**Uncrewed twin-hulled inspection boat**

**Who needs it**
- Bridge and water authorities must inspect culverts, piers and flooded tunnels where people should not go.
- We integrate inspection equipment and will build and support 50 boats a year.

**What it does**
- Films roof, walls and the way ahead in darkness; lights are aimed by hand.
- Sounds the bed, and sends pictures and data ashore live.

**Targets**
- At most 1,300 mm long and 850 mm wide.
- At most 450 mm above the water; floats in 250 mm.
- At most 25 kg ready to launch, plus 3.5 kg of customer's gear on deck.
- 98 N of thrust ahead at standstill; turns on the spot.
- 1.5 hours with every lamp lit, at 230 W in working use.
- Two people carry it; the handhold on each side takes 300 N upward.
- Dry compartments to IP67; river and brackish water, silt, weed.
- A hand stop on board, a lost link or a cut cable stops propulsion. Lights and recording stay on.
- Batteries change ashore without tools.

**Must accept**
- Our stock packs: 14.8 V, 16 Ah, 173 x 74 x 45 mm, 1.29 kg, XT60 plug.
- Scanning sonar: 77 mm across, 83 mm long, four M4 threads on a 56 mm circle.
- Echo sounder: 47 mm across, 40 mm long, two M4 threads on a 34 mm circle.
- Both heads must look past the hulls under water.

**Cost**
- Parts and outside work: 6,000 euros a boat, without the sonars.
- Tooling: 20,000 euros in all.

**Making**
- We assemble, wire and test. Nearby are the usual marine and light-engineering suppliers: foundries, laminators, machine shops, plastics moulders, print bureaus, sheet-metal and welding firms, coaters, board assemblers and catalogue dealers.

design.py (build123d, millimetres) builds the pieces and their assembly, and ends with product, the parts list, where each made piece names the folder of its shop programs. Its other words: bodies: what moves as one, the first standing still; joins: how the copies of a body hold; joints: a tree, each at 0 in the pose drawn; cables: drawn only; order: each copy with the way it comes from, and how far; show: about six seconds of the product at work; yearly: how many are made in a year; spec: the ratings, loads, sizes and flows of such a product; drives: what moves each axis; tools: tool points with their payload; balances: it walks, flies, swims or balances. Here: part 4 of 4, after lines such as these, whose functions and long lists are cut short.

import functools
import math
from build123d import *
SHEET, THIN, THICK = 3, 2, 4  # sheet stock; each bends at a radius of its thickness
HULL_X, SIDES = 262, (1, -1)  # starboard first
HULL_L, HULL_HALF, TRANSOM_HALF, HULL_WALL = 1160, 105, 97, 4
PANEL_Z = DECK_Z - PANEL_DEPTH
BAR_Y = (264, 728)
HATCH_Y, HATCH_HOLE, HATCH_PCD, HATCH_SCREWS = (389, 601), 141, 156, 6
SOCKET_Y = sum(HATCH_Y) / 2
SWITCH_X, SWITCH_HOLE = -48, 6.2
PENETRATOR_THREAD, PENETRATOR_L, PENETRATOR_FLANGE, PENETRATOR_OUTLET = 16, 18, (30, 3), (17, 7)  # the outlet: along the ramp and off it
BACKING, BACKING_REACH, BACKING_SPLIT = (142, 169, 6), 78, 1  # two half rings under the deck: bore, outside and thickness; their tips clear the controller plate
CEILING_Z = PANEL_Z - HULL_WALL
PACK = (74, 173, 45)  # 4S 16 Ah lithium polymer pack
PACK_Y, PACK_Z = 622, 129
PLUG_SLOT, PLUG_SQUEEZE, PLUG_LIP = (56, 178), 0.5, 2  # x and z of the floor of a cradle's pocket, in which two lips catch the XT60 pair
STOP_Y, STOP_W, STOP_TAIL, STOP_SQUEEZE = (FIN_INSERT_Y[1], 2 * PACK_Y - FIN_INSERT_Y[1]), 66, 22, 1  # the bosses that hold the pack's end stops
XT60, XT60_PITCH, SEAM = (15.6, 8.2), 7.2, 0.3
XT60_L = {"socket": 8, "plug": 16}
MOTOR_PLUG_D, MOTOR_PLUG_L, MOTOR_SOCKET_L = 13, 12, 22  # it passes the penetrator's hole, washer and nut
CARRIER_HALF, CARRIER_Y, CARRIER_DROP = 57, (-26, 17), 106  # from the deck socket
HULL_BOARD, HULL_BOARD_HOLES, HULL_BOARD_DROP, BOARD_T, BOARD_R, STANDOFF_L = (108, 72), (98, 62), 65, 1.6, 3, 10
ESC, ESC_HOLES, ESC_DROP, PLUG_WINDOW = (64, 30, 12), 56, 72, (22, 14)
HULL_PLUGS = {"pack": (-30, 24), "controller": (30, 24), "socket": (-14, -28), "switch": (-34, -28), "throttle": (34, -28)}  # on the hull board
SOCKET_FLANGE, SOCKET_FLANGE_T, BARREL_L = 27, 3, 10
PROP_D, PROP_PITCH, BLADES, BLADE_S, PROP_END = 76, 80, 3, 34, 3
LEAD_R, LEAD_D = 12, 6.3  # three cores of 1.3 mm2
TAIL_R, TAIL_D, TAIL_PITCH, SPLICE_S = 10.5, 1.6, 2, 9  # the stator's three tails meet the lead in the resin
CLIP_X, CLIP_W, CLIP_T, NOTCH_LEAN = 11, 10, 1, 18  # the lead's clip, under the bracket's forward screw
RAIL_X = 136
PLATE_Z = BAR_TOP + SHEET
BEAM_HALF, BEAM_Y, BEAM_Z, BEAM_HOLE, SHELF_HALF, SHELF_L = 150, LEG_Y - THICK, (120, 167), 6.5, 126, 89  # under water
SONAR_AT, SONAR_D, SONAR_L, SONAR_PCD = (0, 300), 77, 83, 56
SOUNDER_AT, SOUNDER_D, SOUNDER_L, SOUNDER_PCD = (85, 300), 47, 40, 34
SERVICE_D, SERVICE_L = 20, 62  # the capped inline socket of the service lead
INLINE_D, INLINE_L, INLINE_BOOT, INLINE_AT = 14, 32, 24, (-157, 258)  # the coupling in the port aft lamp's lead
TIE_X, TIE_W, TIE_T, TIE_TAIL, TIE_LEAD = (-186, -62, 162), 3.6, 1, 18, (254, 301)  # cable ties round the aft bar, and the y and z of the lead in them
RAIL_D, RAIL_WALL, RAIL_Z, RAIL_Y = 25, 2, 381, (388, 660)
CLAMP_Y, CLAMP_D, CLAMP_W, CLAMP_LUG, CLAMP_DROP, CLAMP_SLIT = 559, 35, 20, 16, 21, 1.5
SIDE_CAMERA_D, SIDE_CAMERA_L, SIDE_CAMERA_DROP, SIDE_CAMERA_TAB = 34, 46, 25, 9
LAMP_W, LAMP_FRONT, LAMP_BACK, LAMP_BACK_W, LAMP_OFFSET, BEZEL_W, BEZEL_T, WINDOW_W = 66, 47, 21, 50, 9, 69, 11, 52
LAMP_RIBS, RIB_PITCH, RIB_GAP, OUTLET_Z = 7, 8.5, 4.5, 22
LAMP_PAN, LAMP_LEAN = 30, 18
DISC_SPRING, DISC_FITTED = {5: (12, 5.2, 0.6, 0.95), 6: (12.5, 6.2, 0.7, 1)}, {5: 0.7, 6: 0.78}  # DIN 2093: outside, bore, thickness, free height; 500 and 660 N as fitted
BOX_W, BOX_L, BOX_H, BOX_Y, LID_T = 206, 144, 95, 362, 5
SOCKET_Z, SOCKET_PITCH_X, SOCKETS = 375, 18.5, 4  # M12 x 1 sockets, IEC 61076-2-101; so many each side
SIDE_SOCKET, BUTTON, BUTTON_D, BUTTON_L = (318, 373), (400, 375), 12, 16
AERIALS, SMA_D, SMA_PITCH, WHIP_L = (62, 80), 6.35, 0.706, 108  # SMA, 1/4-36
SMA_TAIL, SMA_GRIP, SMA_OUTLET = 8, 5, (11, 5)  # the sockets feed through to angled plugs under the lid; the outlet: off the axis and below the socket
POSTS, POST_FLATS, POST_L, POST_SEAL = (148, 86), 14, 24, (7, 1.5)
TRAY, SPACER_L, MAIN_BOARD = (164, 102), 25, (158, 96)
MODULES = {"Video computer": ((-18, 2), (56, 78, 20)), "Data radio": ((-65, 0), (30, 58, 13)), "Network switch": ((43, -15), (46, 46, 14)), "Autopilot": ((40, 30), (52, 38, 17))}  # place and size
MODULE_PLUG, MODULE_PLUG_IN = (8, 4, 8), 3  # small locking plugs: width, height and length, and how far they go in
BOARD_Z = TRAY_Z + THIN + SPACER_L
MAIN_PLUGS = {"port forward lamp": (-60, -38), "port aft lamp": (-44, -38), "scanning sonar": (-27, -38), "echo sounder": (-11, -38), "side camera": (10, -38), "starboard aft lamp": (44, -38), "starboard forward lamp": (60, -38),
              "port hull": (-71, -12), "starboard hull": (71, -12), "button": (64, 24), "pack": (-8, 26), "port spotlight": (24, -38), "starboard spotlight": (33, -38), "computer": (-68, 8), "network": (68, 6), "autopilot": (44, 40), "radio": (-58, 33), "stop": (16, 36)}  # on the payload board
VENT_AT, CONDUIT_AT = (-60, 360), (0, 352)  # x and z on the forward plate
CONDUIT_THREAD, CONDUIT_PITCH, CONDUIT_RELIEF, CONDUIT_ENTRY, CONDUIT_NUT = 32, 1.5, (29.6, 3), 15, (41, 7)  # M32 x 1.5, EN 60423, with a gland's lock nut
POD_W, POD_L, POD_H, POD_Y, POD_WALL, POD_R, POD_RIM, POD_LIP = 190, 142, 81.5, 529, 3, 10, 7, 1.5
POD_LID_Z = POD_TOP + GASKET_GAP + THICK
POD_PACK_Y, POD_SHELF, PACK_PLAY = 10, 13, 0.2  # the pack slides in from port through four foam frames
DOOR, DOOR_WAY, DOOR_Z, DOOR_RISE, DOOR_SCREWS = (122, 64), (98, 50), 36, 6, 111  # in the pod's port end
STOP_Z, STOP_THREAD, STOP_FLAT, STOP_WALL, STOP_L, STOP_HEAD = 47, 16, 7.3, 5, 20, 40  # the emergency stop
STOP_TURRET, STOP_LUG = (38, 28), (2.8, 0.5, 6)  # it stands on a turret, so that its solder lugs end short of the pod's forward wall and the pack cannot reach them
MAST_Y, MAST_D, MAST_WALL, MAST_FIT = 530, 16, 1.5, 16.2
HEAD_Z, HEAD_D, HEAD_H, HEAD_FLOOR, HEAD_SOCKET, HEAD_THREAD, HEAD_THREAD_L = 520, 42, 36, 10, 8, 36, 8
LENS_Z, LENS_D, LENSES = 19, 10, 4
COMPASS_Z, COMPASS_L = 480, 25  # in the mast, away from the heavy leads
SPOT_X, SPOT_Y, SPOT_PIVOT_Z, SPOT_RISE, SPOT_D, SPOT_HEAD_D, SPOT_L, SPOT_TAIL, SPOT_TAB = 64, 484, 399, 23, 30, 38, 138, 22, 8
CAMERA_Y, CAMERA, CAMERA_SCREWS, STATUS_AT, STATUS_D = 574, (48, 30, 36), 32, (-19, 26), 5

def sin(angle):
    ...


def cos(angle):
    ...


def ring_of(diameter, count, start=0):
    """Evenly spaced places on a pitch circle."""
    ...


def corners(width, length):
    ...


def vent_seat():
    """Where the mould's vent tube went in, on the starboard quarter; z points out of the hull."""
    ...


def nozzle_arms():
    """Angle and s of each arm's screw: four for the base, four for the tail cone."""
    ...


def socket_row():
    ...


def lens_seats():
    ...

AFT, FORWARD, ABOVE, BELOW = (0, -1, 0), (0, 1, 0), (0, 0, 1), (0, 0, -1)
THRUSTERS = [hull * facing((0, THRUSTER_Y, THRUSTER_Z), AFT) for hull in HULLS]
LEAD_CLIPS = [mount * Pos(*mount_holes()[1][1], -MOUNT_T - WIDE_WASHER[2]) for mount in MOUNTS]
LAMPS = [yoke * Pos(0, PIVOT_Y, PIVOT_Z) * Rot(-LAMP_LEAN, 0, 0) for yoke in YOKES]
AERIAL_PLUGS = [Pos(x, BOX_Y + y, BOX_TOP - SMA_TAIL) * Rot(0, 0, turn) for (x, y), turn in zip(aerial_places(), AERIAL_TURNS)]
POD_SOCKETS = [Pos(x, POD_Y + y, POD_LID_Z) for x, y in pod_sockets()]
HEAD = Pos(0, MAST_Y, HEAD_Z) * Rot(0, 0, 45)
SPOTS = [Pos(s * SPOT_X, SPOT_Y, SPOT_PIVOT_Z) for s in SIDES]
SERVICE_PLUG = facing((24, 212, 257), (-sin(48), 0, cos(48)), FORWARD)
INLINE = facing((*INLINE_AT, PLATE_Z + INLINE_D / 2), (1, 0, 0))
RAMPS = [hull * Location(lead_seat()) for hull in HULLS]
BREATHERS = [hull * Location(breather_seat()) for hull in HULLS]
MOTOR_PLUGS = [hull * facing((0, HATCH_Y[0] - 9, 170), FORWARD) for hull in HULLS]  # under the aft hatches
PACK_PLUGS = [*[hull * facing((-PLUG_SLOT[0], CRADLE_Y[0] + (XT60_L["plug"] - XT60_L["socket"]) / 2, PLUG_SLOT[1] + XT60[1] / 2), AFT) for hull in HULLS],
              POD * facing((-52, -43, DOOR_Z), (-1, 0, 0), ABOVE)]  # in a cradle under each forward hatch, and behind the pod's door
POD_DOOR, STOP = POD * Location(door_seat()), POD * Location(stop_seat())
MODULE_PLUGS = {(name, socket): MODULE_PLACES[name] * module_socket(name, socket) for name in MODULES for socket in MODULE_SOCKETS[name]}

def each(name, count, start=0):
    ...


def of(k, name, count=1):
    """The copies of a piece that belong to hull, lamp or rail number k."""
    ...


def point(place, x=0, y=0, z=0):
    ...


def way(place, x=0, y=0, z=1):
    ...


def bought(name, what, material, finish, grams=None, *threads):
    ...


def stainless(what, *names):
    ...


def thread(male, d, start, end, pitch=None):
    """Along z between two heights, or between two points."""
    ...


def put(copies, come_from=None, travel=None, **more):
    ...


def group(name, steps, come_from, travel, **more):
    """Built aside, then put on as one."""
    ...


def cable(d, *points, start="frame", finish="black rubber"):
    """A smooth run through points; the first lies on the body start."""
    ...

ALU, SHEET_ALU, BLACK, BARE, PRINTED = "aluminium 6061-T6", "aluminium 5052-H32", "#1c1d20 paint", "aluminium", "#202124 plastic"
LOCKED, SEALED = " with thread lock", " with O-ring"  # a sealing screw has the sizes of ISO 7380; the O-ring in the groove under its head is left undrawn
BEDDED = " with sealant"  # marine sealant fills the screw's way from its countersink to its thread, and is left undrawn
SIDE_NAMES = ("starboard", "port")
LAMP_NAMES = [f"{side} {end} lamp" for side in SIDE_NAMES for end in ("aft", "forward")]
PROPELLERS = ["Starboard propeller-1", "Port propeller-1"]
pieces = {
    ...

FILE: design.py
    **bought("Service socket", "inline network socket with cap, IP68", "PA6-GF30", "dark grey plastic", 25),  # hangs on its lead
    **bought("Whip aerial", "whip antenna 2.4 GHz, SMA", "ASA", "#4a4d55 plastic", 12, thread(False, SMA_D, 0, 7, SMA_PITCH)),
    **bought("Video computer", "video computer with WLAN 5 V 6 W, in a finned case", ALU, "#1e1f22 anodised aluminium", 140),
    **bought("Data radio", "broadband network radio for video and control, 2.4 GHz, 20 Mbit/s, 9-26 V 6 W", ALU, BARE, 45),
    **bought("Network switch", "five-port network switch 5 V 1 W", ALU, "black plastic", 30),
    **bought("Autopilot", "autopilot with inertial sensor, satellite receiver and network port, 5 V 2 W", ALU, "#d9772b plastic", 48),
    **bought("Board spacer", "hexagon spacer M3 x 25, male and female", "stainless steel 303", "stainless steel", 4.5, thread(True, 3, 0, -6), thread(False, 3, SPACER_L, SPACER_L - 7)),
    "Pad insert": {"bought": "INSERT M3x6"}, "Pod rim insert": {"bought": "INSERT M3x6"}, "Pod foot insert": {"bought": "INSERT M4x6"}, "Door insert": {"bought": "INSERT M4x6"},
    "Lamp friction washer": {"bought": "NYLON M6", "finish": "black plastic"}, "Spot friction washer": {"bought": "NYLON M5", "finish": "black plastic"},
    **{name: {"bought": "disc spring DIN 2093, {} x {} x {}".format(*DISC_SPRING[d]), "material": "stainless steel 301", "finish": "stainless steel", "flexible": True} for name, d in (("Lamp disc spring", 6), ("Spot disc spring", 5))},
    **stainless("CLINCH M3", "Clinch nut", "Tray nut"), **stainless("ISO7089 M16", "Penetrator washer"), **stainless("STANDOFF M3x10", "Standoff"),
    **stainless("ISO4035 M16x1.5", "Penetrator nut" + LOCKED), **stainless("ISO7040 M5", "Gusset nut", "Deck nut", "Leg nut", "Foot nut", "Anode nut"), **stainless("ISO4026 M3x3", "Collar set screw" + LOCKED, "Rotor set screw" + LOCKED), **stainless("ISO4017 M8x30", "Hull bolt" + LOCKED),
    **stainless("TAPPING 2.9x9.5", "Arm screw"), **stainless("TAPPING 2.9x13", "Nose screw"),
    **stainless("ISO10642 M3x10", "Lid screw"), **stainless("ISO10642 M3x12", "Pad screw" + LOCKED), **stainless("ISO10642 M4x20", "Hatch screw" + BEDDED), **stainless("ISO7380 M5x16", "Thruster screw" + LOCKED, "Fin screw" + LOCKED, "Spot pivot screw"),
    **stainless("ISO7380 M3x6", "Hull board screw", "Controller screw" + LOCKED, "Payload board screw"), **stainless("ISO7380 M3x8", "Hub screw" + LOCKED, "Module screw" + LOCKED, "Camera screw" + SEALED, "Mast screw" + SEALED),
    **stainless("ISO7380 M3x5", "Guide screw" + LOCKED), **stainless("ISO7380 M3x12", "Socket screw" + SEALED, "Pod lid screw"),
    **stainless("ISO7380 M4x10", "Sonar screw" + LOCKED, "Pod screw" + LOCKED, "Bracket screw" + SEALED), **stainless("ISO7380 M4x12", "Rail screw" + LOCKED), **stainless("ISO7380 M4x16", "Box screw" + LOCKED),
    **stainless("ISO7380 M5x25", "Deck bolt", "Leg bolt", "Anode bolt", "Clamp screw" + LOCKED), **stainless("ISO7380 M5x30", "Gusset bolt", "Beam bolt", "Foot bolt"),
    **stainless("ISO7380 M6x14", "Lamp pivot screw"),
}
pieces["Pod socket"], pieces["Pod plug"] = pieces["Box socket"], pieces["Box plug"]


bodies, joints, drives, joins = {"frame": ["Deck plate-1"]}, [], [], []
for k, (side, name) in enumerate(zip(SIDES, SIDE_NAMES)):
    n = k + 1
    bodies[f"{name} propeller"] = [PROPELLERS[k], f"Motor rotor-{n}", f"Propeller shaft-{n}", f"Shaft collar-{n}", f"Collar set screw{LOCKED}-{n}", f"Rotor set screw{LOCKED}-{n}", *of(k, "Hub screw" + LOCKED, 2)]
    joints.append({"name": f"{name} propeller", "type": "hinge", "on": "frame", "moves": f"{name} propeller", "at": point(THRUSTERS[k], z=BLADE_S), "axis": [0, side, 0]})
    drives.append({"joint": f"{name} propeller", "by": [f"Motor stator-{n}", f"Motor rotor-{n}"], "rated": 0.45, "peak": 0.6, "speed": 3300 * 6, "brake": False})
    joins += [[f"{piece}-{n}", f"Hull-{n}", "weld"] for piece in ("Vent plug", "Breather boss")]  # spin welds
    joins += [[c, f"Battery bed-{n}", "glue"] for c in of(k, "Battery cradle", 4)] + [[f"Lifting strap-{n}", f"Drive battery-{n}", "tie"]]
    joins += [[f"Hold-down strap-{n}", f"{piece}-{n}", "tie"] for piece in ("Drive battery", "Battery bed")] + [[f"Pack coupling-{n}", of(k, "Battery cradle", 4)[1], "snap"]]
    joins += [[c, f"Controller plate-{n}", "press"] for c in of(k, "Clinch nut", 4) + of(k, "Standoff", 4)]
    joins += [[c, f"Stator tube-{n}", "press"] for c in of(k, "Shaft bush", 2)] + [[c, f"Nozzle-{n}", "press"] for c in of(k, "Pad insert", 4)]
    joins += [[f"{piece}-{n}", f"Stator tube-{n}", "glue"] for piece in ("Stator key", "Motor stator", "Thruster base")]
    joins += [[f"Lead potting-{n}", f"Thruster base-{n}", "glue"]]
    joins += [[f"Switch boot-{n}", f"Switch nut-{n}", "glue"]]  # sold vulcanised to it
    joins += [[c, f"Hull-{n}", "press"] for c in of(k, "Battery stop", 2)]
    joins += [[f"Side bar-{n}", c, "weld"] for c in each("Cross bar", 2)] + [[f"Leg-{n}", "Cross bar-1", "weld"]]  # TIG
    joins += [[c, bar, "press"] for piece in ("Crush sleeve", "Bar cap") for c, bar in zip(of(k, piece, 2), each("Cross bar", 2))]
    joins += [[c, f"Rail-{n}", "glue"] for c in of(k, "Rail plug", 2)] + [[f"Battery pad-{n}", "Battery pod-1", "glue"], [f"Battery pad-{n + 2}", "Battery door-1", "glue"]]
joins += [[a, b, "weld"] for a, b in (("Box aft plate-1", "Box shell-1"), ("Box forward plate-1", "Box shell-1"), ("Box flange-1", "Box shell-1"), ("Box flange-1", "Box aft plate-1"),
                                      ("Box flange-1", "Box forward plate-1"), ("Conduit-1", "Box forward plate-1"))]  # TIG
joins += [[c, "Battery pod-1", "press"] for c in each("Pod foot insert", 4) + each("Pod rim insert", 8) + each("Door insert", 2)] + [["Rail clamp-1", "Rail-1", "clamp"]]
joins += [[c, "Battery pod-1", "glue"] for c in each("Battery frame", 4) + ["Door gasket-1", "Conduit gasket-1"]] + [["Pull strap-1", "Payload battery-1", "tie"], ["Compass-1", "Mast-1", "glue"]]
joins += [[c, "Tray-1", "press"] for c in each("Tray nut", 8)] + [[c, "Cross bar-1", "tie"] for c in each("Cable tie", len(TIE_X))]
joins += [[c, "Pod lid-1", "press"] for c in each("Lid bush", 2)]
joins += [["Mast-1", "Mast foot-1", "glue"], ["Mast head-1", "Mast-1", "glue"], ["Panoramic camera-1", "Mast head-1", "glue"], ["Top window-1", "Head cap-1", "glue"]] + [[c, "Mast head-1", "glue"] for c in each("Head window", LENSES)]
for k, name in enumerate(LAMP_NAMES):
    bodies[name] = [*of(k, "Floodlight"), *of(k, "Floodlight LED"), *of(k, "Floodlight lens"), *of(k, "Lamp friction washer", 2), *of(k, "Lamp disc spring", 2), *of(k, "Lamp pivot screw", 2)]
    joins += [[c, f"Floodlight-{k + 1}", "glue"] for c in of(k, "Lamp pivot screw", 2)]  # thread lock, which keeps the disc springs as set
    joins += [[c, f"Floodlight-{k + 1}", "glue"] for c in of(k, "Lamp friction washer", 2)]  # self-adhesive
    joints.append({"name": name, "type": "hinge", "on": "frame", "moves": name, "at": point(LAMPS[k]), "axis": way(LAMPS[k], -1, 0, 0), "range": [-42, 90 - LAMP_LEAN], "holds_by": [f"Lamp friction washer-{2 * k + 1}", f"Lamp bracket-{k + 1}"]})
for k, side in enumerate(SIDE_NAMES):
    name = f"{side} spotlight"
    bodies[name] = [f"{piece}-{k + 1}" for piece in ("Spotlight", "Spotlight tail", "Spotlight lens", "Spot friction washer", "Spot disc spring", "Spot pivot screw")]
    joins.append([f"Spot pivot screw-{k + 1}", f"Spotlight-{k + 1}", "glue"])  # thread lock
    joints.append({"name": name, "type": "hinge", "on": "frame", "moves": name, "at": point(SPOTS[k]), "axis": [1, 0, 0], "range": [-7, 52], "holds_by": [f"Spot friction washer-{k + 1}", f"Spotlight bracket-{k + 1}"]})


def thruster_steps(k):
    n, arm_screws = k + 1, of(k, "Arm screw", 8)
    rotor = [put(f"Motor rotor-{n}"), put(f"Propeller shaft-{n}", FORWARD, 20), put(f"Rotor set screw{LOCKED}-{n}", BELOW, 20), put(PROPELLERS[k], AFT, 40), put(of(k, "Hub screw" + LOCKED, 2), AFT, 15)]
    return [put(f"Stator tube-{n}"), put(f"Shaft bush-{2 * k + 1}", FORWARD, 15), put(f"Shaft bush-{2 * k + 2}", AFT, 15), put(f"Stator key-{n}", BELOW, 8), put(f"Motor stator-{n}", AFT, 30), put(f"Thruster base-{n}", FORWARD, 20),
            put(f"Lead potting-{n}", in_place="poured"),
            *group(f"rotor {n}", rotor, AFT, 55), put(f"Shaft collar-{n}", FORWARD, 15), put(f"Collar set screw{LOCKED}-{n}", BELOW, 8), put(f"Nose cone-{n}", FORWARD, 20), put(of(k, "Nose screw", 2), FORWARD, 35),
            *group(f"nozzle {n}", [put(f"Nozzle-{n}"), put(of(k, "Pad insert", 4), ABOVE, 12)], AFT, 50), put(f"Tail cone-{n}", AFT, 25),
            *[put(screw, way(THRUSTERS[k], cos(angle), sin(angle), 0), 20) for screw, (angle, s) in zip(arm_screws, nozzle_arms())],
            put(f"Thruster bracket-{n}", ABOVE, 15), put(of(k, "Pad screw" + LOCKED, 4), ABOVE, 20)]


def with_washer(screw, *under_head):
    return group(screw, [put(screw), *[put(c, ABOVE, 20) for c in under_head]], BELOW, 20)


def hatch_steps(h):
    """Each half of the backing goes through the opening aslant, and is swung up under the deck and held there for its screws."""
    swing = {"at": [0, HATCH_Y[h % 2] + BACKING_REACH, CEILING_Z - BACKING[2]], "axis": [1, 0, 0], "angle": 45}
    gasket = [put(f"Hatch gasket-{h + 1}"), put(of(h, "Hatch spacer", HATCH_SCREWS), ABOVE, 5)]
    return [*[put(c, path=[[0, 0, -10], [-s * 32, -21, 0], [0, 0, 140]], turn=swing) for c, s in zip(of(h, "Hatch backing", 2), SIDES)], *group(f"gasket {h + 1}", gasket, ABOVE, 10),
            put(f"Hatch ring-{h + 1}", ABOVE, 25), put(of(h, "Hatch screw" + BEDDED, HATCH_SCREWS), ABOVE, 25), put(f"Hatch seal-{h + 1}", ABOVE, 10)]


def hull_steps(k):
    """The thruster comes with its lead, penetrator and plug; the plug goes ahead through the hull's hole, the washer and the nut."""
    n, inside, breather = k + 1, way(RAMPS[k], z=-1), way(BREATHERS[k])
    carrier = [put(f"Controller plate-{n}"), put(of(k, "Clinch nut", 4), BELOW, 8), put(of(k, "Standoff", 4), FORWARD, 15), put(f"Speed controller-{n}", FORWARD, 20), put(of(k, "Controller screw" + LOCKED, 2), AFT, 12),
               put(f"Hull board-{n}", AFT, 15), put(of(k, "Hull board screw", 4), AFT, 12), put(f"Deck switch-{n}", BELOW, 25)]
    fin_screws, fin_washers = of(k, "Fin screw" + LOCKED, 2), of(k, "Fin washer", 2)
    mount_screws, mount_washers = of(k, "Thruster screw" + LOCKED, 2), of(k, "Thruster washer", 2)
    return [put([f"Hull-{n}", *of(k, "Frame insert", 2), *of(k, "Bottom insert", 4)]),  # moulded round its inserts; HDPE does not bond to them, and shuts them in by their grooves and flats
            put(f"Vent plug-{n}", way(Location(vent_seat())), 12), put(f"Breather boss-{n}", breather, 12), put(f"Hull breather-{n}", breather, 12),
            *group(f"thruster {n}", thruster_steps(k), BELOW, 20), *with_washer(mount_screws[0], mount_washers[0]), *with_washer(mount_screws[1], f"Lead clip-{n}", mount_washers[1]),
            put(f"Penetrator-{n}", way(RAMPS[k]), 25), put(f"Penetrator washer-{n}", inside, 175), put(f"Penetrator nut{LOCKED}-{n}", inside, 175),
            *[put(c, path=[[0, 0, 25], [0, HATCH_Y[1] - y, 0], [0, 0, 165]]) for c, y in zip(of(k, "Battery stop", 2), STOP_Y)],
            *group(f"controller {n}", carrier, None, None, path=[[0, 0, -25], [0, HATCH_Y[0] - SOCKET_Y + 10, 0], [0, 0, 160]]),
            put(f"Deck socket-{n}", ABOVE, 20), put(of(k, "Socket screw" + SEALED, 4), ABOVE, 20), put([f"Switch nut-{n}", f"Switch boot-{n}"], ABOVE, 20),
            put(f"Motor coupling-{n}", ABOVE, 125),
            *hatch_steps(2 * k), *hatch_steps(2 * k + 1),
            put(f"Battery bed-{n}", ABOVE, 170), *[put(c, path=[[-s * 70, 0, 0], [0, 0, 170]]) for c, s in zip(of(k, "Battery cradle", 4), 2 * SIDES)],
            *with_washer(fin_screws[1], fin_washers[1]), put(f"Fin-{n}", path=[[0, -20, 0], [0, 0, -20]]), *with_washer(fin_screws[0], fin_washers[0])]


def rail_steps(k):
    """Each plug is screwed to its upright before it is bonded in: the upright is its shoulder, and the feet line it up."""
    end = lambda n, out, back: group(f"rail end {n + 1}", [put(f"Rail upright-{n + 1}"), put(f"Rail plug-{n + 1}", back, 10), put(of(n, "Rail screw" + LOCKED, 2), out, 15)], out, 20)
    return [put(f"Rail-{k + 1}"), *([] if k else [put("Rail clamp-1", FORWARD, 120)]), *end(2 * k, AFT, FORWARD), *end(2 * k + 1, FORWARD, AFT),
            *([] if k else [put("Side camera-1", (1, 0, 0), 45), put(f"Clamp screw{LOCKED}-1", (-1, 0, 0), 30)])]


def lamp_steps(k):
    ends = [(n, way(LAMPS[k], s, 0, 0)) for s, n in zip(SIDES, (2 * k + 1, 2 * k + 2))]
    lamp = [put([f"Floodlight-{k + 1}", f"Floodlight LED-{k + 1}", f"Floodlight lens-{k + 1}"]), *[put(f"Lamp friction washer-{n}", out, 5) for n, out in ends]]
    return [*group(LAMP_NAMES[k], lamp, ABOVE, 60), *[step for n, out in ends for step in (put(f"Lamp disc spring-{n}", out, 8), put(f"Lamp pivot screw-{n}", out, 18))]]


def drive_pack_steps(k):
    """The strap tips the pack's nose up through the hatch; then it is drawn out, clear of the lamp."""
    n, tilt = k + 1, 58
    return [*group(f"drive pack {n}", [put(f"Drive battery-{n}"), put(f"Lifting strap-{n}", FORWARD, 75)], None, None, path=[[0, round(70 * cos(tilt)), round(70 * sin(tilt))], [0, 30, 120], [0, 0, 90]],
                   turn={"at": [0, PACK_Y - PACK[1] / 2, PACK_Z], "axis": [1, 0, 0], "angle": tilt}),
            put(f"Hold-down strap-{n}", in_place="tied"), put(f"Pack coupling-{n}", path=[[0, 0, 35], [PLUG_SLOT[0], 0, 0], [0, 0, 85]])]


box_steps = [put("Box shell-1"), put("Box aft plate-1", AFT, 15), *group("forward plate", [put("Box forward plate-1"), put("Conduit-1", FORWARD, 10)], FORWARD, 15), put("Box flange-1", ABOVE, 20),
             put(each("Box socket", 2 * SOCKETS), AFT, 15), put("Hull socket-1", (1, 0, 0), 15), put("Hull socket-2", (-1, 0, 0), 15), put("Power button-1", (1, 0, 0), 25), put("Box vent-1", FORWARD, 12)]
pod_steps = [put("Battery pod-1"), put(each("Pod foot insert", 4), BELOW, 10), put(each("Pod rim insert", 8), ABOVE, 10), put(each("Door insert", 2), (-1, 0, 0), 10), put("Door gasket-1", (-1, 0, 0), 10),
             put("Conduit gasket-1", AFT, 10), put(["Stop switch-1", "Stop button-1"], FORWARD, 30), put("Stop nut-1", path=[[0, -45, 0], [0, 0, 60]]), put(each("Battery pad", 2), path=[[-20, 0, 0], [0, 0, 75]])]
# The camera's lead goes down the mast first; the compass follows from the lower end, and both plugs then pass the foot and the lid
mast_steps = [put("Mast head-1"), *[put(c, way(HEAD * seat), 8) for c, seat in zip(each("Head window", LENSES), lens_seats())], put("Mast-1", BELOW, 15), put("Panoramic camera-1", ABOVE, 35), put("Compass-1", BELOW, 120),
              *group("cap", [put("Head cap-1"), put("Top window-1", ABOVE, 8), put("Head seal-1", BELOW, 10)], ABOVE, 15)]
pod_lid_steps = [put("Pod lid-1"), put(each("Pod socket", 2), ABOVE, 12), put(each("Lid bush", 2), BELOW, 8), put(each("Base seal", 2), ABOVE, 5), put(["Forward camera-1", "Status LED-1"], ABOVE, 10), put(each("Camera screw" + SEALED, 2), BELOW, 12),
                 put("Mast foot-1", ABOVE, 10), put(each("Mast screw" + SEALED, 4), BELOW, 12), *group("mast", mast_steps, ABOVE, 25), put(each("Spotlight bracket", 2), ABOVE, 10), put(each("Bracket screw" + SEALED, 4), BELOW, 14)]
order = [
    put("Cross bar-1"), put(each("Side bar", 2), FORWARD, 15), put("Cross bar-2", FORWARD, 15), put(each("Leg", 2), BELOW, 15), put(each("Crush sleeve", 4), ABOVE, 20), put(of(0, "Bar cap", 2), (1, 0, 0), 15), put(of(1, "Bar cap", 2), (-1, 0, 0), 15),
    put(each("Bar spacer", 16), ABOVE, 20), put(each("Leg spacer", 8), AFT, 20), put("Deck plate-1", ABOVE, 15), put(each("Deck bolt", 4), ABOVE, 30), put(each("Deck nut", 4), BELOW, 15),
    put(["Starboard gusset-1", "Port gusset-1"], BELOW, 15), put(each("Gusset bolt", 4), ABOVE, 35), put(each("Gusset nut", 4), BELOW, 15),
    put(each("Leg bolt", 4), AFT, 30), put(each("Leg nut", 4), FORWARD, 15), put("Cable guide-1", ABOVE, 10), put(each("Guide screw" + LOCKED, 2), ABOVE, 10),
    *group("box", box_steps, ABOVE, 15),
    *[step for k, (x, y) in enumerate(corners(*POSTS)) for step in group(f"post {k + 1}", [put(f"Box post-{k + 1}"), put(f"Post seal-{k + 1}", BELOW, 5)], ABOVE, 100)], put(each("Box screw" + LOCKED, 4), BELOW, 20),
    *group("tray", [put("Tray-1"), put(each("Tray nut", 8), BELOW, 5)], ABOVE, 85), put(each("Board spacer", 4), ABOVE, 80), put([f"{name}-1" for name in MODULES], ABOVE, 80), put(each("Module screw" + LOCKED, 8), ABOVE, 80),
    # The conduit's nut draws the pod onto its seal before the pod is screwed down
    *group("pod", pod_steps, None, None, path=[[0, 20, 0], [0, 0, 20]]), put("Conduit nut-1", path=[[0, 15, 0], [0, 0, 60]]), put(each("Pod screw" + LOCKED, 4), BELOW, 15),
    *[put(c, path=[[0, -14, 0], [0, 0, 90]]) for c in each("Battery frame", 4)],
    # With box and pod open, the leads go through the conduit plug first: the pack's, the stop's, and the five of the lid, which is held above the pod. The spotlights plug in from outside
    put("Pod gasket-1", ABOVE, 10), *group("pod lid", pod_lid_steps, ABOVE, 80), put(each("Pod lid screw", 8), ABOVE, 16),
    *[step for k, s in enumerate(SIDES) for step in (put([f"Spotlight-{k + 1}", f"Spotlight tail-{k + 1}", f"Spotlight lens-{k + 1}"], ABOVE, 30), put(f"Spot friction washer-{k + 1}", AFT, 34),
                                                     put(f"Spot disc spring-{k + 1}", (s, 0, 0), 8), put(f"Spot pivot screw-{k + 1}", (s, 0, 0), 20))], put(each("Pod plug", 2), ABOVE, 14),
    # The modules are plugged before the board covers them. The lid gets its sockets on the bench; it is then held over the box for the aerials' plugs, and closes last
    *[put(c, path=[way(place, z=4), [0, 0, 25], way(place, z=-20), [0, 0, 55]]) for c, place in zip(each("Module plug", len(MODULE_PLUGS)), MODULE_PLUGS.values())], put("Payload board-1", ABOVE, 50), put(each("Payload board screw", 4), ABOVE, 50),
    *group("lid", [put("Box lid-1"), put("Lid seal-1", BELOW, 5), put(each("Aerial socket", 3) + ["Whip socket-1"], ABOVE, 16), put(each("Aerial plug", 4), BELOW, 10)], ABOVE, 120), put(each("Lid screw", 12), ABOVE, 15), put("Whip aerial-1", ABOVE, 12),
    *group("starboard rail", rail_steps(0), ABOVE, 15), *group("port rail", rail_steps(1), ABOVE, 15), put(each("Foot bolt", 8), ABOVE, 35), put(each("Foot nut", 8), BELOW, 15),
    *group("sonars", [put("Sonar beam-1"), put(["Scanning sonar-1", "Echo sounder-1"], BELOW, 15), put(each("Sonar screw" + LOCKED, 6), ABOVE, 14),
                      put("Anode-1", BELOW, 10), put("Anode bolt-1", BELOW, 30), put("Anode nut-1", ABOVE, 15)], BELOW, 45), put(each("Beam bolt", 4), AFT, 35), put(each("Leg nut", 4, 4), FORWARD, 15),
    *group("starboard hull", hull_steps(0), BELOW, 40), put(of(0, "Lamp bracket", 2), ABOVE, 10), put(of(0, "Hull bolt" + LOCKED, 2), ABOVE, 35),
    *group("port hull", hull_steps(1), BELOW, 40), put(of(1, "Lamp bracket", 2), ABOVE, 10), put(of(1, "Hull bolt" + LOCKED, 2), ABOVE, 35),
    *[step for k in range(4) for step in lamp_steps(k)],
    put(each("Box plug", 2 * SOCKETS), AFT, 14), put("Hull plug-1", (1, 0, 0), 14), put("Hull plug-2", (-1, 0, 0), 14), put(each("Hull plug", 2, 2), ABOVE, 14), put("Service socket-1", AFT, 20),
    put("Lamp coupling-1", ABOVE, 15), put(each("Cable tie", len(TIE_X)), in_place="tied"),
    *group("payload pack", [put("Payload battery-1"), put("Pull strap-1", FORWARD, 55)], (-1, 0, 0), 190), put("Pack coupling-3", (-1, 0, 0), 120),
    *group("door", [put("Battery door-1"), put(each("Battery pad", 2, 2), (1, 0, 0), 10)], (-1, 0, 0), 70), put(each("Door screw", 2), (-1, 0, 0), 15),
    *drive_pack_steps(0), *drive_pack_steps(1),
    put(["Hatch lid-1", "Hatch lid-3"], path=[[0, 0, 15], [0, 9, 0], [0, 0, 100]]),
    put(["Hatch lid-2", "Hatch lid-4"], path=[[0, 0, 15], [0, -9, 0], [0, 0, 100]]),
]


def xt60_tail(k, half, pole):
    """Where one core leaves the socket or the plug of pack k."""
    out = 1 if half == "plug" else -1
    return [point(PACK_PLUGS[k], pole * XT60_PITCH / 2, 0, out * (XT60_L[half] + d)) for d in (0, 1)]


def hull_cables(k):
    """Inside one hull: pack, board, speed controller, motor, deck socket and switch."""
    on = lambda *points: [(SIDES[k] * HULL_X + x, y, z) for x, y, z in points]
    wall, ramp, plug, (reach, off) = SOCKET_Y + CARRIER_Y[0], RAMPS[k], MOTOR_PLUGS[k], PENETRATOR_OUTLET
    face, esc_z = wall - STANDOFF_L, CEILING_Z - ESC_DROP
    at = {name: (x, CEILING_Z - HULL_BOARD_DROP + z) for name, (x, z) in HULL_PLUGS.items()}
    window = lambda x, z: [(x, wall + THIN - STANDOFF_L, z), (x, wall + 5, z), (x, wall + 20, z)]
    under = lambda x, z: [(x, face, z), (x, face - 9, z), (x, face - 10, z), (x, face - 23, z - 13), (x, face - 10, z - 26), (x, wall + 8, z - 23)]
    runs = []
    for pole, finish in POLES:
        (x, z), dx = at["pack"], pole * XT60_PITCH / 2
        # Over the cradle and back into its slot, with slack to bring the XT60 pair up into the hatch
        runs.append(cable(3.5, *on(*window(x - dx, z), (-44 - dx, 525, 226 + dx), (-55, 560, 218 + dx), (dx - PLUG_SLOT[0], 594, 213), (dx - PLUG_SLOT[0], 603, 196)), *xt60_tail(k, "socket", pole)[::-1], finish=finish))
        runs.append(cable(3.5, *xt60_tail(k, "plug", pole), *on((dx - 57, 525, 181), (dx - 52, 505 + dx, 177), (-37, 498 + dx, 170), (-21 - dx, 512 + dx, 162)), *on(*[(-20 - dx, PACK_Y - PACK[1] / 2 - d, 162) for d in (2, 0)]), finish=finish))
        x, z = at["controller"]
        runs.append(cable(3.5, *on(*window(x + dx, z)[:2], (30 + dx, 491, 233), (27 + dx, 505, 218), (24 + dx, 494, 202), *[(24 + dx, wall + THIN + ESC[2] + d, esc_z) for d in (2, 0)]), finish=finish))
    return runs + [
        cable(LEAD_D, *on(*[(0, wall + 8, esc_z - ESC[1] / 2 - d) for d in (0, 2)], (-1, 472, 163), (-1, 447, 153), (-1, 430, 159)), point(plug, z=MOTOR_SOCKET_L + 2), point(plug, z=MOTOR_SOCKET_L)),
        cable(LEAD_D, point(plug, z=-MOTOR_PLUG_L), point(plug, z=-MOTOR_PLUG_L - 5), *on((0, 340, 176), (0, 312, 178)), point(ramp, z=-PENETRATOR_L - 8), point(ramp, z=-PENETRATOR_L)),
        cable(LEAD_D, point(ramp, 0, reach, off), point(ramp, 0, reach + 8, off), *on((5, 210, 154), (CLIP_X - 1, 186, 158)),  # close under the hull, through its clip, and into the resin
              *[point(LEAD_CLIPS[k], CLIP_X, y, -LEAD_D / 2 - CLIP_T) for y in (CLIP_W / 2, CLIP_W / 2 - 1, 1 - CLIP_W / 2, -CLIP_W / 2)], *on((9.5, 143, 153), (6, 136, 143), (5, 135, 139.7), (1.5, 128, 129.7)), *[point(THRUSTERS[k], 0, LEAD_R, s) for s in (0, 1, SPLICE_S)]),
        cable(3, *on(*under(*at["socket"]), (-12, wall + 26, 185), (-2, SOCKET_Y, 245), (0, SOCKET_Y, PANEL_Z - 12))),
        cable(2.5, *on(*under(*at["switch"]), (-42, wall + 26, 185), (SWITCH_X, SOCKET_Y, 240), (SWITCH_X, SOCKET_Y, CEILING_Z - THIN - 14))),
        cable(2, *on(*under(*at["throttle"]), (29, wall + 16, 167), *[(24, wall + 8, esc_z - ESC[1] / 2 - d) for d in (2, 0)]))]

def header(name, rise=0, dx=0):
    x, y = MAIN_PLUGS[name]
    return (x + dx, BOX_Y + y, BOARD_Z + BOARD_T + rise)


def off_header(name, dx=0):
    return [header(name, 0, dx), header(name, 8, dx)]


def off_module(name, socket):
    """Straight out of a module's plug."""
    return [point(MODULE_PLUGS[name, socket], z=MODULE_PLUG[2] - MODULE_PLUG_IN + d) for d in (0, 1)]


def off_aerial(k):
    return [point(AERIAL_PLUGS[k], SMA_OUTLET[0] + d, 0, -SMA_OUTLET[1]) for d in (0, 1)]


def off_pod_socket(k):
    """Straight down from a spotlight's socket in the pod's lid."""
    return [point(POD_SOCKETS[k], z=-THICK - d) for d in (4, 5)]


def through_conduit(k):
    """Lane k of eight, from the box to the pod."""
    x, z = ring_of(15, 8, 22.5)[k]
    return [(CONDUIT_AT[0] + x, y, CONDUIT_AT[1] + z) for y in (BOX_Y + BOX_L / 2 - THICK, BOX_Y + BOX_L / 2, POD_Y - POD_L / 2, POD_Y - POD_L / 2 + CONDUIT_ENTRY)]


def lamp_cable(k, *points):
    return cable(4.5, point(LAMPS[k], 0, LAMP_W / 2 - LAMP_OFFSET, OUTLET_Z), point(LAMPS[k], 0, LAMP_W / 2 - LAMP_OFFSET + 13, OUTLET_Z - 8), *points, start=LAMP_NAMES[k])


ROW = dict(zip(("port forward lamp", "port aft lamp", "scanning sonar", "echo sounder", "side camera", "service", "starboard aft lamp", "starboard forward lamp"), socket_row()))
SOCKET_TAIL_Y, PLUG_END_Y, EDGE_X, EDGE_Z = BOX_Y - BOX_L / 2 + THICK + 4, BOX_Y - BOX_L / 2 - SOCKET_FLANGE_T - 28, 153, PLATE_Z + 2.5
into = lambda name: [(ROW[name], PLUG_END_Y - 12, SOCKET_Z - 5), (ROW[name], PLUG_END_Y, SOCKET_Z), (ROW[name], PLUG_END_Y + 2, SOCKET_Z)]
aft_run = lambda s: [(s * 303, 238, 313), (s * 286, 241, 293), (s * 255, 243, 287)]
forward_run = lambda s: [(s * 303, 756, 313), (s * 280, 764, 294), (s * 215, 756, 292), (s * 167, 738, 301), *[(s * EDGE_X, y, EDGE_Z) for y in (705, 695, 325, 315)]]
deck_plug = lambda s: [(s * 239, 466, 342), (s * 257, 489, 330), *[(s * HULL_X, SOCKET_Y, PANEL_Z + SOCKET_FLANGE_T + z) for z in (32, 31)]]
POLES, POD_PACK_END = ((1, "red rubber"), (-1, "black rubber")), (-84, POD_Y + POD_PACK_Y - PACK[0] / 2)
side_plug = lambda s: [(s * (BOX_W / 2 + SOCKET_FLANGE_T + 31), *SIDE_SOCKET), (s * (BOX_W / 2 + SOCKET_FLANGE_T + 32), *SIDE_SOCKET)]

# Supply rails
#   Drive, one in each hull: 14.8 V pack, XT60 pair, 30 A fuse and 30 A relay on the hull board, speed controller (30 A; the motor draws 20 A at most), three-pole plug, lead to the stator.
#     The speed controller's capacitors charge through 22 ohms first, and the relay closes 0.25 s later. The hull cable reports the voltage behind the relay, so a welded contact shows.
#   Relay coil, 14.8 V 0.08 A, from the payload pack: resettable fuse and transistor on the payload board, a contact of the emergency stop, hull cable, deck switch. All of them lie in the live side,
#     and the cable has no other live core, so a cut or a short drops the relay. The same cable brings the throttle pulse, which the hull board passes on only while the coil is fed.
#     The emergency stop has a contact for each hull, and stays down until it is twisted; it leaves lamps, radio and recording on.
#   Payload, 14.8 V 8 A: pack in the pod, XT60 pair, 15 A fuse, and a transistor that the power button holds on.
#     Floodlights, 1.2 A each, and spotlights, 0.7 A together: five dimmer outputs. Sonars and side camera, 0.6 A together: three sockets. Radio, 0.4 A.
#     Controller and autopilot both read this pack, calibrated at the board's test: at 15.2 V the operator is warned, and at 14.9 V (3.73 V a cell) the floodlights go out.
#     A fifth of its 237 Wh or more is then left for the 39 W that stay on: over an hour for the way home.
#   5 V 3 A, from the payload board's converter: computer (with the mast and forward cameras on its USB), network switch, and autopilot with the compass.
#     Computer and autopilot signal at 3.3 V; the board shifts their levels both ways.
#   Pictures, sonar data and control share the network: computer, side camera, autopilot, radio and service socket each have a port of the switch.
#     The radio has the whip and a second aerial socket; the other two serve the computer's WLAN and, on open water, the satellite receiver.
#   All three packs come out by hand, and are charged ashore with their balance plugs.
#   The board's controller drops both relays when the autopilot's arming pulses stop for half a second; its firmware is left out
cables = [
    *hull_cables(0), *hull_cables(1),
    # Outside; the ties on the forward bar, the rails' uprights and the guide are left undrawn
    lamp_cable(0, *aft_run(1), (193, 248, 313), (TIE_X[2] + 6, *TIE_LEAD), (TIE_X[2] - 6, *TIE_LEAD), (116, 246, 299), (67, 243, 297), (45, 239, 318), (44, 236, 348), *into("starboard aft lamp")),
    lamp_cable(1, *forward_run(1), (148, 260, 309), (124, 244, 342), (98, 235, 355), *into("starboard forward lamp")),
    lamp_cable(2, *aft_run(-1), (-184, 245, 291), (-164, 239, 277), (-168, 232, 256), (-204, 231, 257), (-217, 240, 284), (-201, 250, 296), (TIE_X[0], *TIE_LEAD), point(INLINE, z=-INLINE_BOOT)),
    cable(4.5, point(INLINE, z=INLINE_L), point(INLINE, z=INLINE_L + 5), (-95, 254, 305), (TIE_X[1] - 6, *TIE_LEAD), (TIE_X[1] + 2, *TIE_LEAD), (-45, 247, 314), (-47, 242, 334), (-53, 240, 355), *into("port aft lamp")),
    lamp_cable(3, *forward_run(-1), (-138, 276, 304), (-100, 266, 307), (-70, 247, 312), (-59, 238, 330), (-68, 238, 355), *into("port forward lamp")),
    cable(5, *into("scanning sonar")[::-1], (-42, 237, 350), (-44, 239, 318), (-24, 234, 290), (4, 228, 262), (30, 228, 250), (41, 233, 222), (34, 255, 185), (8, 290, 163), (*SONAR_AT, 140), (*SONAR_AT, BEAM_Z[0] + 10)),
    cable(5, *into("echo sounder")[::-1], (-28, 236, 350), (-37, 238, 320), (-16, 234, 294), (12, 228, 267), (36, 224, 255), (66, 228, 238), (84, 240, 210), (85, 288, 166), (*SOUNDER_AT, 142), (*SOUNDER_AT, BEAM_Z[0] + 10)),
    cable(4, *into("side camera")[::-1], (10, 239, 355), (-8, 238, 338), (-29, 242, 322), (-46, 257, 313), (-41, 275, 310), (0, 278, 308), (70, 280, 303), (108, 292, 302), (113, 330, 301), (112, 400, 301), (110, 470, 301), (108, 519, 304), (98, 546, 322),
          (103, 554, 330), (RAIL_X - SIDE_CAMERA_L / 2, CLAMP_Y, RAIL_Z - CLAMP_DROP - SIDE_CAMERA_DROP)),
    cable(5, *into("service")[::-1], (31, 238, 352), (16, 242, 329), (-16, 245, 322), (-32, 226, 315), point(SERVICE_PLUG, z=SERVICE_L), point(SERVICE_PLUG, z=SERVICE_L - 1)),
    cable(6, *side_plug(1), (161, 301, 370), (150, 266, 361), (106, 246, 344), (91, 230, 311), (109, 226, 283), (141, 232, 279), (171, 242, 295), (180, 277, 301), (186, 345, 314), *deck_plug(1)),
    cable(6, *side_plug(-1), (-172, 302, 360), (-200, 265, 325), (-214, 233, 284), (-195, 222, 255), (-167, 220, 248), (-135, 226, 263), (-124, 238, 300), (-150, 292, 329), (-187, 370, 328), *deck_plug(-1)),
    # Each spotlight's lead lies in a loop over the box's lid, long enough to bend no tighter than five diameters at any tilt
    *[cable(3, *[point(spot, 0, -SPOT_TAIL - d, SPOT_RISE) for d in (7, 8)], (s * 64, 437, 423), (s * 59, 424, 425), (s * 46, 419, 428), (s * 33, 424, 431), (s * 28, 437, 434), (s * 28, 464, 436), (s * 28, 477, 430),
            *[point(socket, z=SOCKET_FLANGE_T + z) for z in (29, 28)], start=f"{name} spotlight")
      for s, name, spot, socket in zip(SIDES, SIDE_NAMES, SPOTS, POD_SOCKETS)],
    # In the box: sockets and button to the board
    *[cable(3, (x, SOCKET_TAIL_Y, SOCKET_Z), (x, SOCKET_TAIL_Y + 1, SOCKET_Z), *off_header(name)[::-1]) for name, x in ROW.items() if name != "service"],
    *[cable(3, (s * (BOX_W / 2 - 7), *SIDE_SOCKET), (s * (BOX_W / 2 - 8), *SIDE_SOCKET), (s * 82, 322, 374), (s * 73, 338, 374), *off_header(f"{name} hull")[::-1]) for s, name in zip(SIDES, SIDE_NAMES)],
    cable(2.5, (BOX_W / 2 - BUTTON_L, *BUTTON), (BOX_W / 2 - BUTTON_L - 3, *BUTTON), (70, 394, 372), *off_header("button")[::-1]),
    # Board to the modules
    cable(3, *off_header("computer"), (-63, 381, 375), (-47, 409, 373), (-40, 421, 356), (-39, 418, 341), *off_module("Video computer", "board")[::-1]),
    cable(2.5, *off_header("radio"), (-69, 391, 372), (-86, 389, 367), (-98, 384, 347), *off_module("Data radio", "board")[::-1]),
    cable(2.5, *off_header("network"), (78, 363, 370), (90, 352, 358), (86, 341, 339), *off_module("Network switch", "board")[::-1]),
    cable(2.5, *off_header("autopilot"), (41, 411, 371), (31, 423, 363), (29, 427, 342), *off_module("Autopilot", "board")[::-1]),
    # Network
    cable(2.5, *off_module("Video computer", "network"), (-1, 310, 338), (31, 308, 334), *off_module("Network switch", "computer")[::-1]),
    cable(2.5, *off_module("Data radio", "network"), (-92, 348, 333), (-94, 316, 326), (-76, 302, 329), (-25, 301, 329), (30, 301, 329), (44, 308, 332), *off_module("Network switch", "radio")[::-1]),
    cable(2.5, *off_module("Autopilot", "network"), (82, 374, 335), (82, 360, 334), *off_module("Network switch", "autopilot")[::-1]),
    cable(2.5, (ROW["service"], SOCKET_TAIL_Y, SOCKET_Z), (ROW["service"], SOCKET_TAIL_Y + 1, SOCKET_Z), (39, 309, 367), (45, 307, 351), (53, 307, 339), *off_module("Network switch", "service")[::-1]),
    # Aerials: each lead lies in a hairpin above the board, so that the lid rises well clear for its plugs to be unscrewed
    cable(2, *off_aerial(0), (60, 320, 382), (72, 335, 387), (60, 357, 389), (0, 352, 388), (-61, 356, 387), (-81, 357, 379), (-96, 359, 361), (-96, 360, 340), *off_module("Data radio", "whip")[::-1]),
    cable(2, *off_aerial(1), (-5, 336, 381), (36, 340, 382), (48, 356, 385), (37, 370, 386), (-60, 371, 385), (-80, 371, 378), (-94, 370, 364), (-95, 370, 339), *off_module("Data radio", "aerial")[::-1]),
    cable(2, *off_aerial(2), (-59, 399, 382), (-69, 390, 386), (-63, 373, 389), (35, 378, 389), (50, 397, 388), (54, 415, 378), (53, 426, 360), (48, 426, 340), *off_module("Autopilot", "aerial")[::-1]),
    cable(2, *off_aerial(3), (65, 400, 381), (79, 388, 384), (68, 370, 383), (-12, 375, 383), (-20, 394, 382), (-25, 412, 377), (-28, 424, 362), (-28, 420, 340), *off_module("Video computer", "aerial")[::-1]),
    # Payload pack, with slack to draw its plug out of the door, and the emergency stop
    cable(3.5, header("pack", 0, -3.6), header("pack", 16, -3.6), (-10, 398, 378), (-8, 412, 373), (-7, 421, 360), *through_conduit(3), (3, 486, 353), (22, 486, 345), (29, 476, 329), (14, 469, 315), (-12, 475, 321), (-30, 484, 335),
          *xt60_tail(2, "socket", 1)[::-1], finish=POLES[0][1]),
    cable(3.5, header("pack", 0, 3.6), header("pack", 16, 3.6), (-4, 398, 379), (-3, 416, 371), (-3, 419, 366), *through_conduit(2), (6, 485, 356), (26, 485, 348), (33, 476, 326), (14, 469, 309), (-13, 475, 315), (-32, 484, 328),
          *xt60_tail(2, "socket", -1)[::-1], finish=POLES[1][1]),
    *[cable(3.5, *xt60_tail(2, "plug", pole), *[(POD_PACK_END[0], POD_PACK_END[1] - d, PLATE_Z + DOOR_Z + pole * XT60_PITCH / 2) for d in (1, 0)], finish=finish) for pole, finish in POLES],
    cable(3.5, *off_header("stop"), (7, 408, 371), (4, 414, 369), *through_conduit(1), (7, 486, 362), (12, 510, 364), (13, 550, 366), (8, 572, 363), (2, 587, 353), *[point(STOP, z=-STOP_L - d) for d in (STOP_LUG[2], 0)]),
    # From the pod's lid, each with a loop that lets the lid be raised, and with a plug of its own in the box
    cable(3, *off_pod_socket(0), (36, 481, 364), (67, 477, 359), (80, 472, 342), (64, 470, 328), (46, 474, 339), (32, 480, 351), (15, 481, 355), *through_conduit(0)[::-1],
          (11, 418, 360), (20, 406, 370), (30, 385, 375), (33, 336, 374), *off_header("starboard spotlight")[::-1]),
    cable(3, *off_pod_socket(1), (-18, 485, 363), (19, 488, 368), (61, 487, 354), (76, 486, 332), (60, 485, 317), (35, 486, 329), (16, 484, 344), *through_conduit(7)[::-1],
          (14, 417, 355), (22, 408, 363), (26, 393, 370), (24, 337, 374), *off_header("port spotlight")[::-1]),
    cable(3, (-4, MAST_Y, HEAD_Z + HEAD_FLOOR), (-4, MAST_Y, COMPASS_Z - 5), *[(-2, MAST_Y, POD_LID_Z + z) for z in (10, -6)], (-4, 520, 370), (2, 501, 357), (4, 497, 342), (3, 499, 320), (-7, 491, 311), (-17, 483, 320), (-16, 483, 339), *through_conduit(4)[::-1],
          (-9, 425, 348), *off_module("Video computer", "mast camera")[::-1]),
    cable(3, *[(0, CAMERA_Y, POD_LID_Z - d) for d in (0, 4)], (1, 564, 367), (5, 526, 365), (7, 503, 359), (10, 497, 344), (11, 499, 318), (0, 491, 307), (-12, 483, 318), (-9, 482, 337), *through_conduit(5)[::-1],
          (-4, 420, 341), *off_module("Video computer", "forward camera")[::-1]),
    cable(2.5, *[(2, MAST_Y, z) for z in (COMPASS_Z, POD_LID_Z, POD_LID_Z - 6)], (5, 518, 369), (13, 503, 367), (16, 496, 342), (16, 500, 321), (6, 491, 310), (-3, 483, 323), (-1, 483, 333), *through_conduit(6)[::-1],
          (5, 421, 338), (12, 417, 323), (30, 406, 311), (79, 392, 308), (93, 392, 323), (83, 394, 336), *off_module("Autopilot", "compass")[::-1]),
]

product = {
    "name": "Catamaran inspection surface vessel (uncrewed boat)",
    "yearly": 50,
    "pieces": pieces,
    "bodies": bodies,
    "joins": joins,
    "joints": joints,  # the lamps are aimed by hand; hatch lids and plugs unscrew by hand, and have no joint here
    "drives": drives,
    "tools": [{"on": "Deck plate-1", "at": [0, BAR_Y[1], PLATE_Z], "payload_kg": 3.5}],
    "balances": True,
    "cables": cables,
    "order": order,
    "show": [{"move": {**{name: 45 for name in LAMP_NAMES}, "starboard spotlight": 25, "port spotlight": 25}, "seconds": 1.2}, {"light": True, "seconds": 0.4},
             {"move": {"starboard propeller": 1440, "port propeller": 1440}, "seconds": 2, "steady": True},
             {"move": {"starboard propeller": 2520, "port propeller": 360}, "seconds": 1.5, "steady": True},
             {"move": {**{name: 0 for name in LAMP_NAMES}, "starboard spotlight": 0, "port spotlight": 0, "starboard propeller": 3240, "port propeller": 1080}, "seconds": 1.2}],
    "spec": {"size": [2 * (HULL_X + HULL_HALF), HULL_L, None], "grams": 21500,
             "volts": 14.8, "watts": 230, "run_hours": 1.5, "ip": 67, "use": "boat, outdoor, wet",  # watts: at work with all lamps lit; about 600 at full thrust
             "loads": [*[{"on": nozzle, "newtons": 49, "way": list(FORWARD)} for nozzle in each("Nozzle", 2)], *[{"on": rail, "newtons": 300, "way": list(ABOVE)} for rail in each("Rail", 2)]]},
}
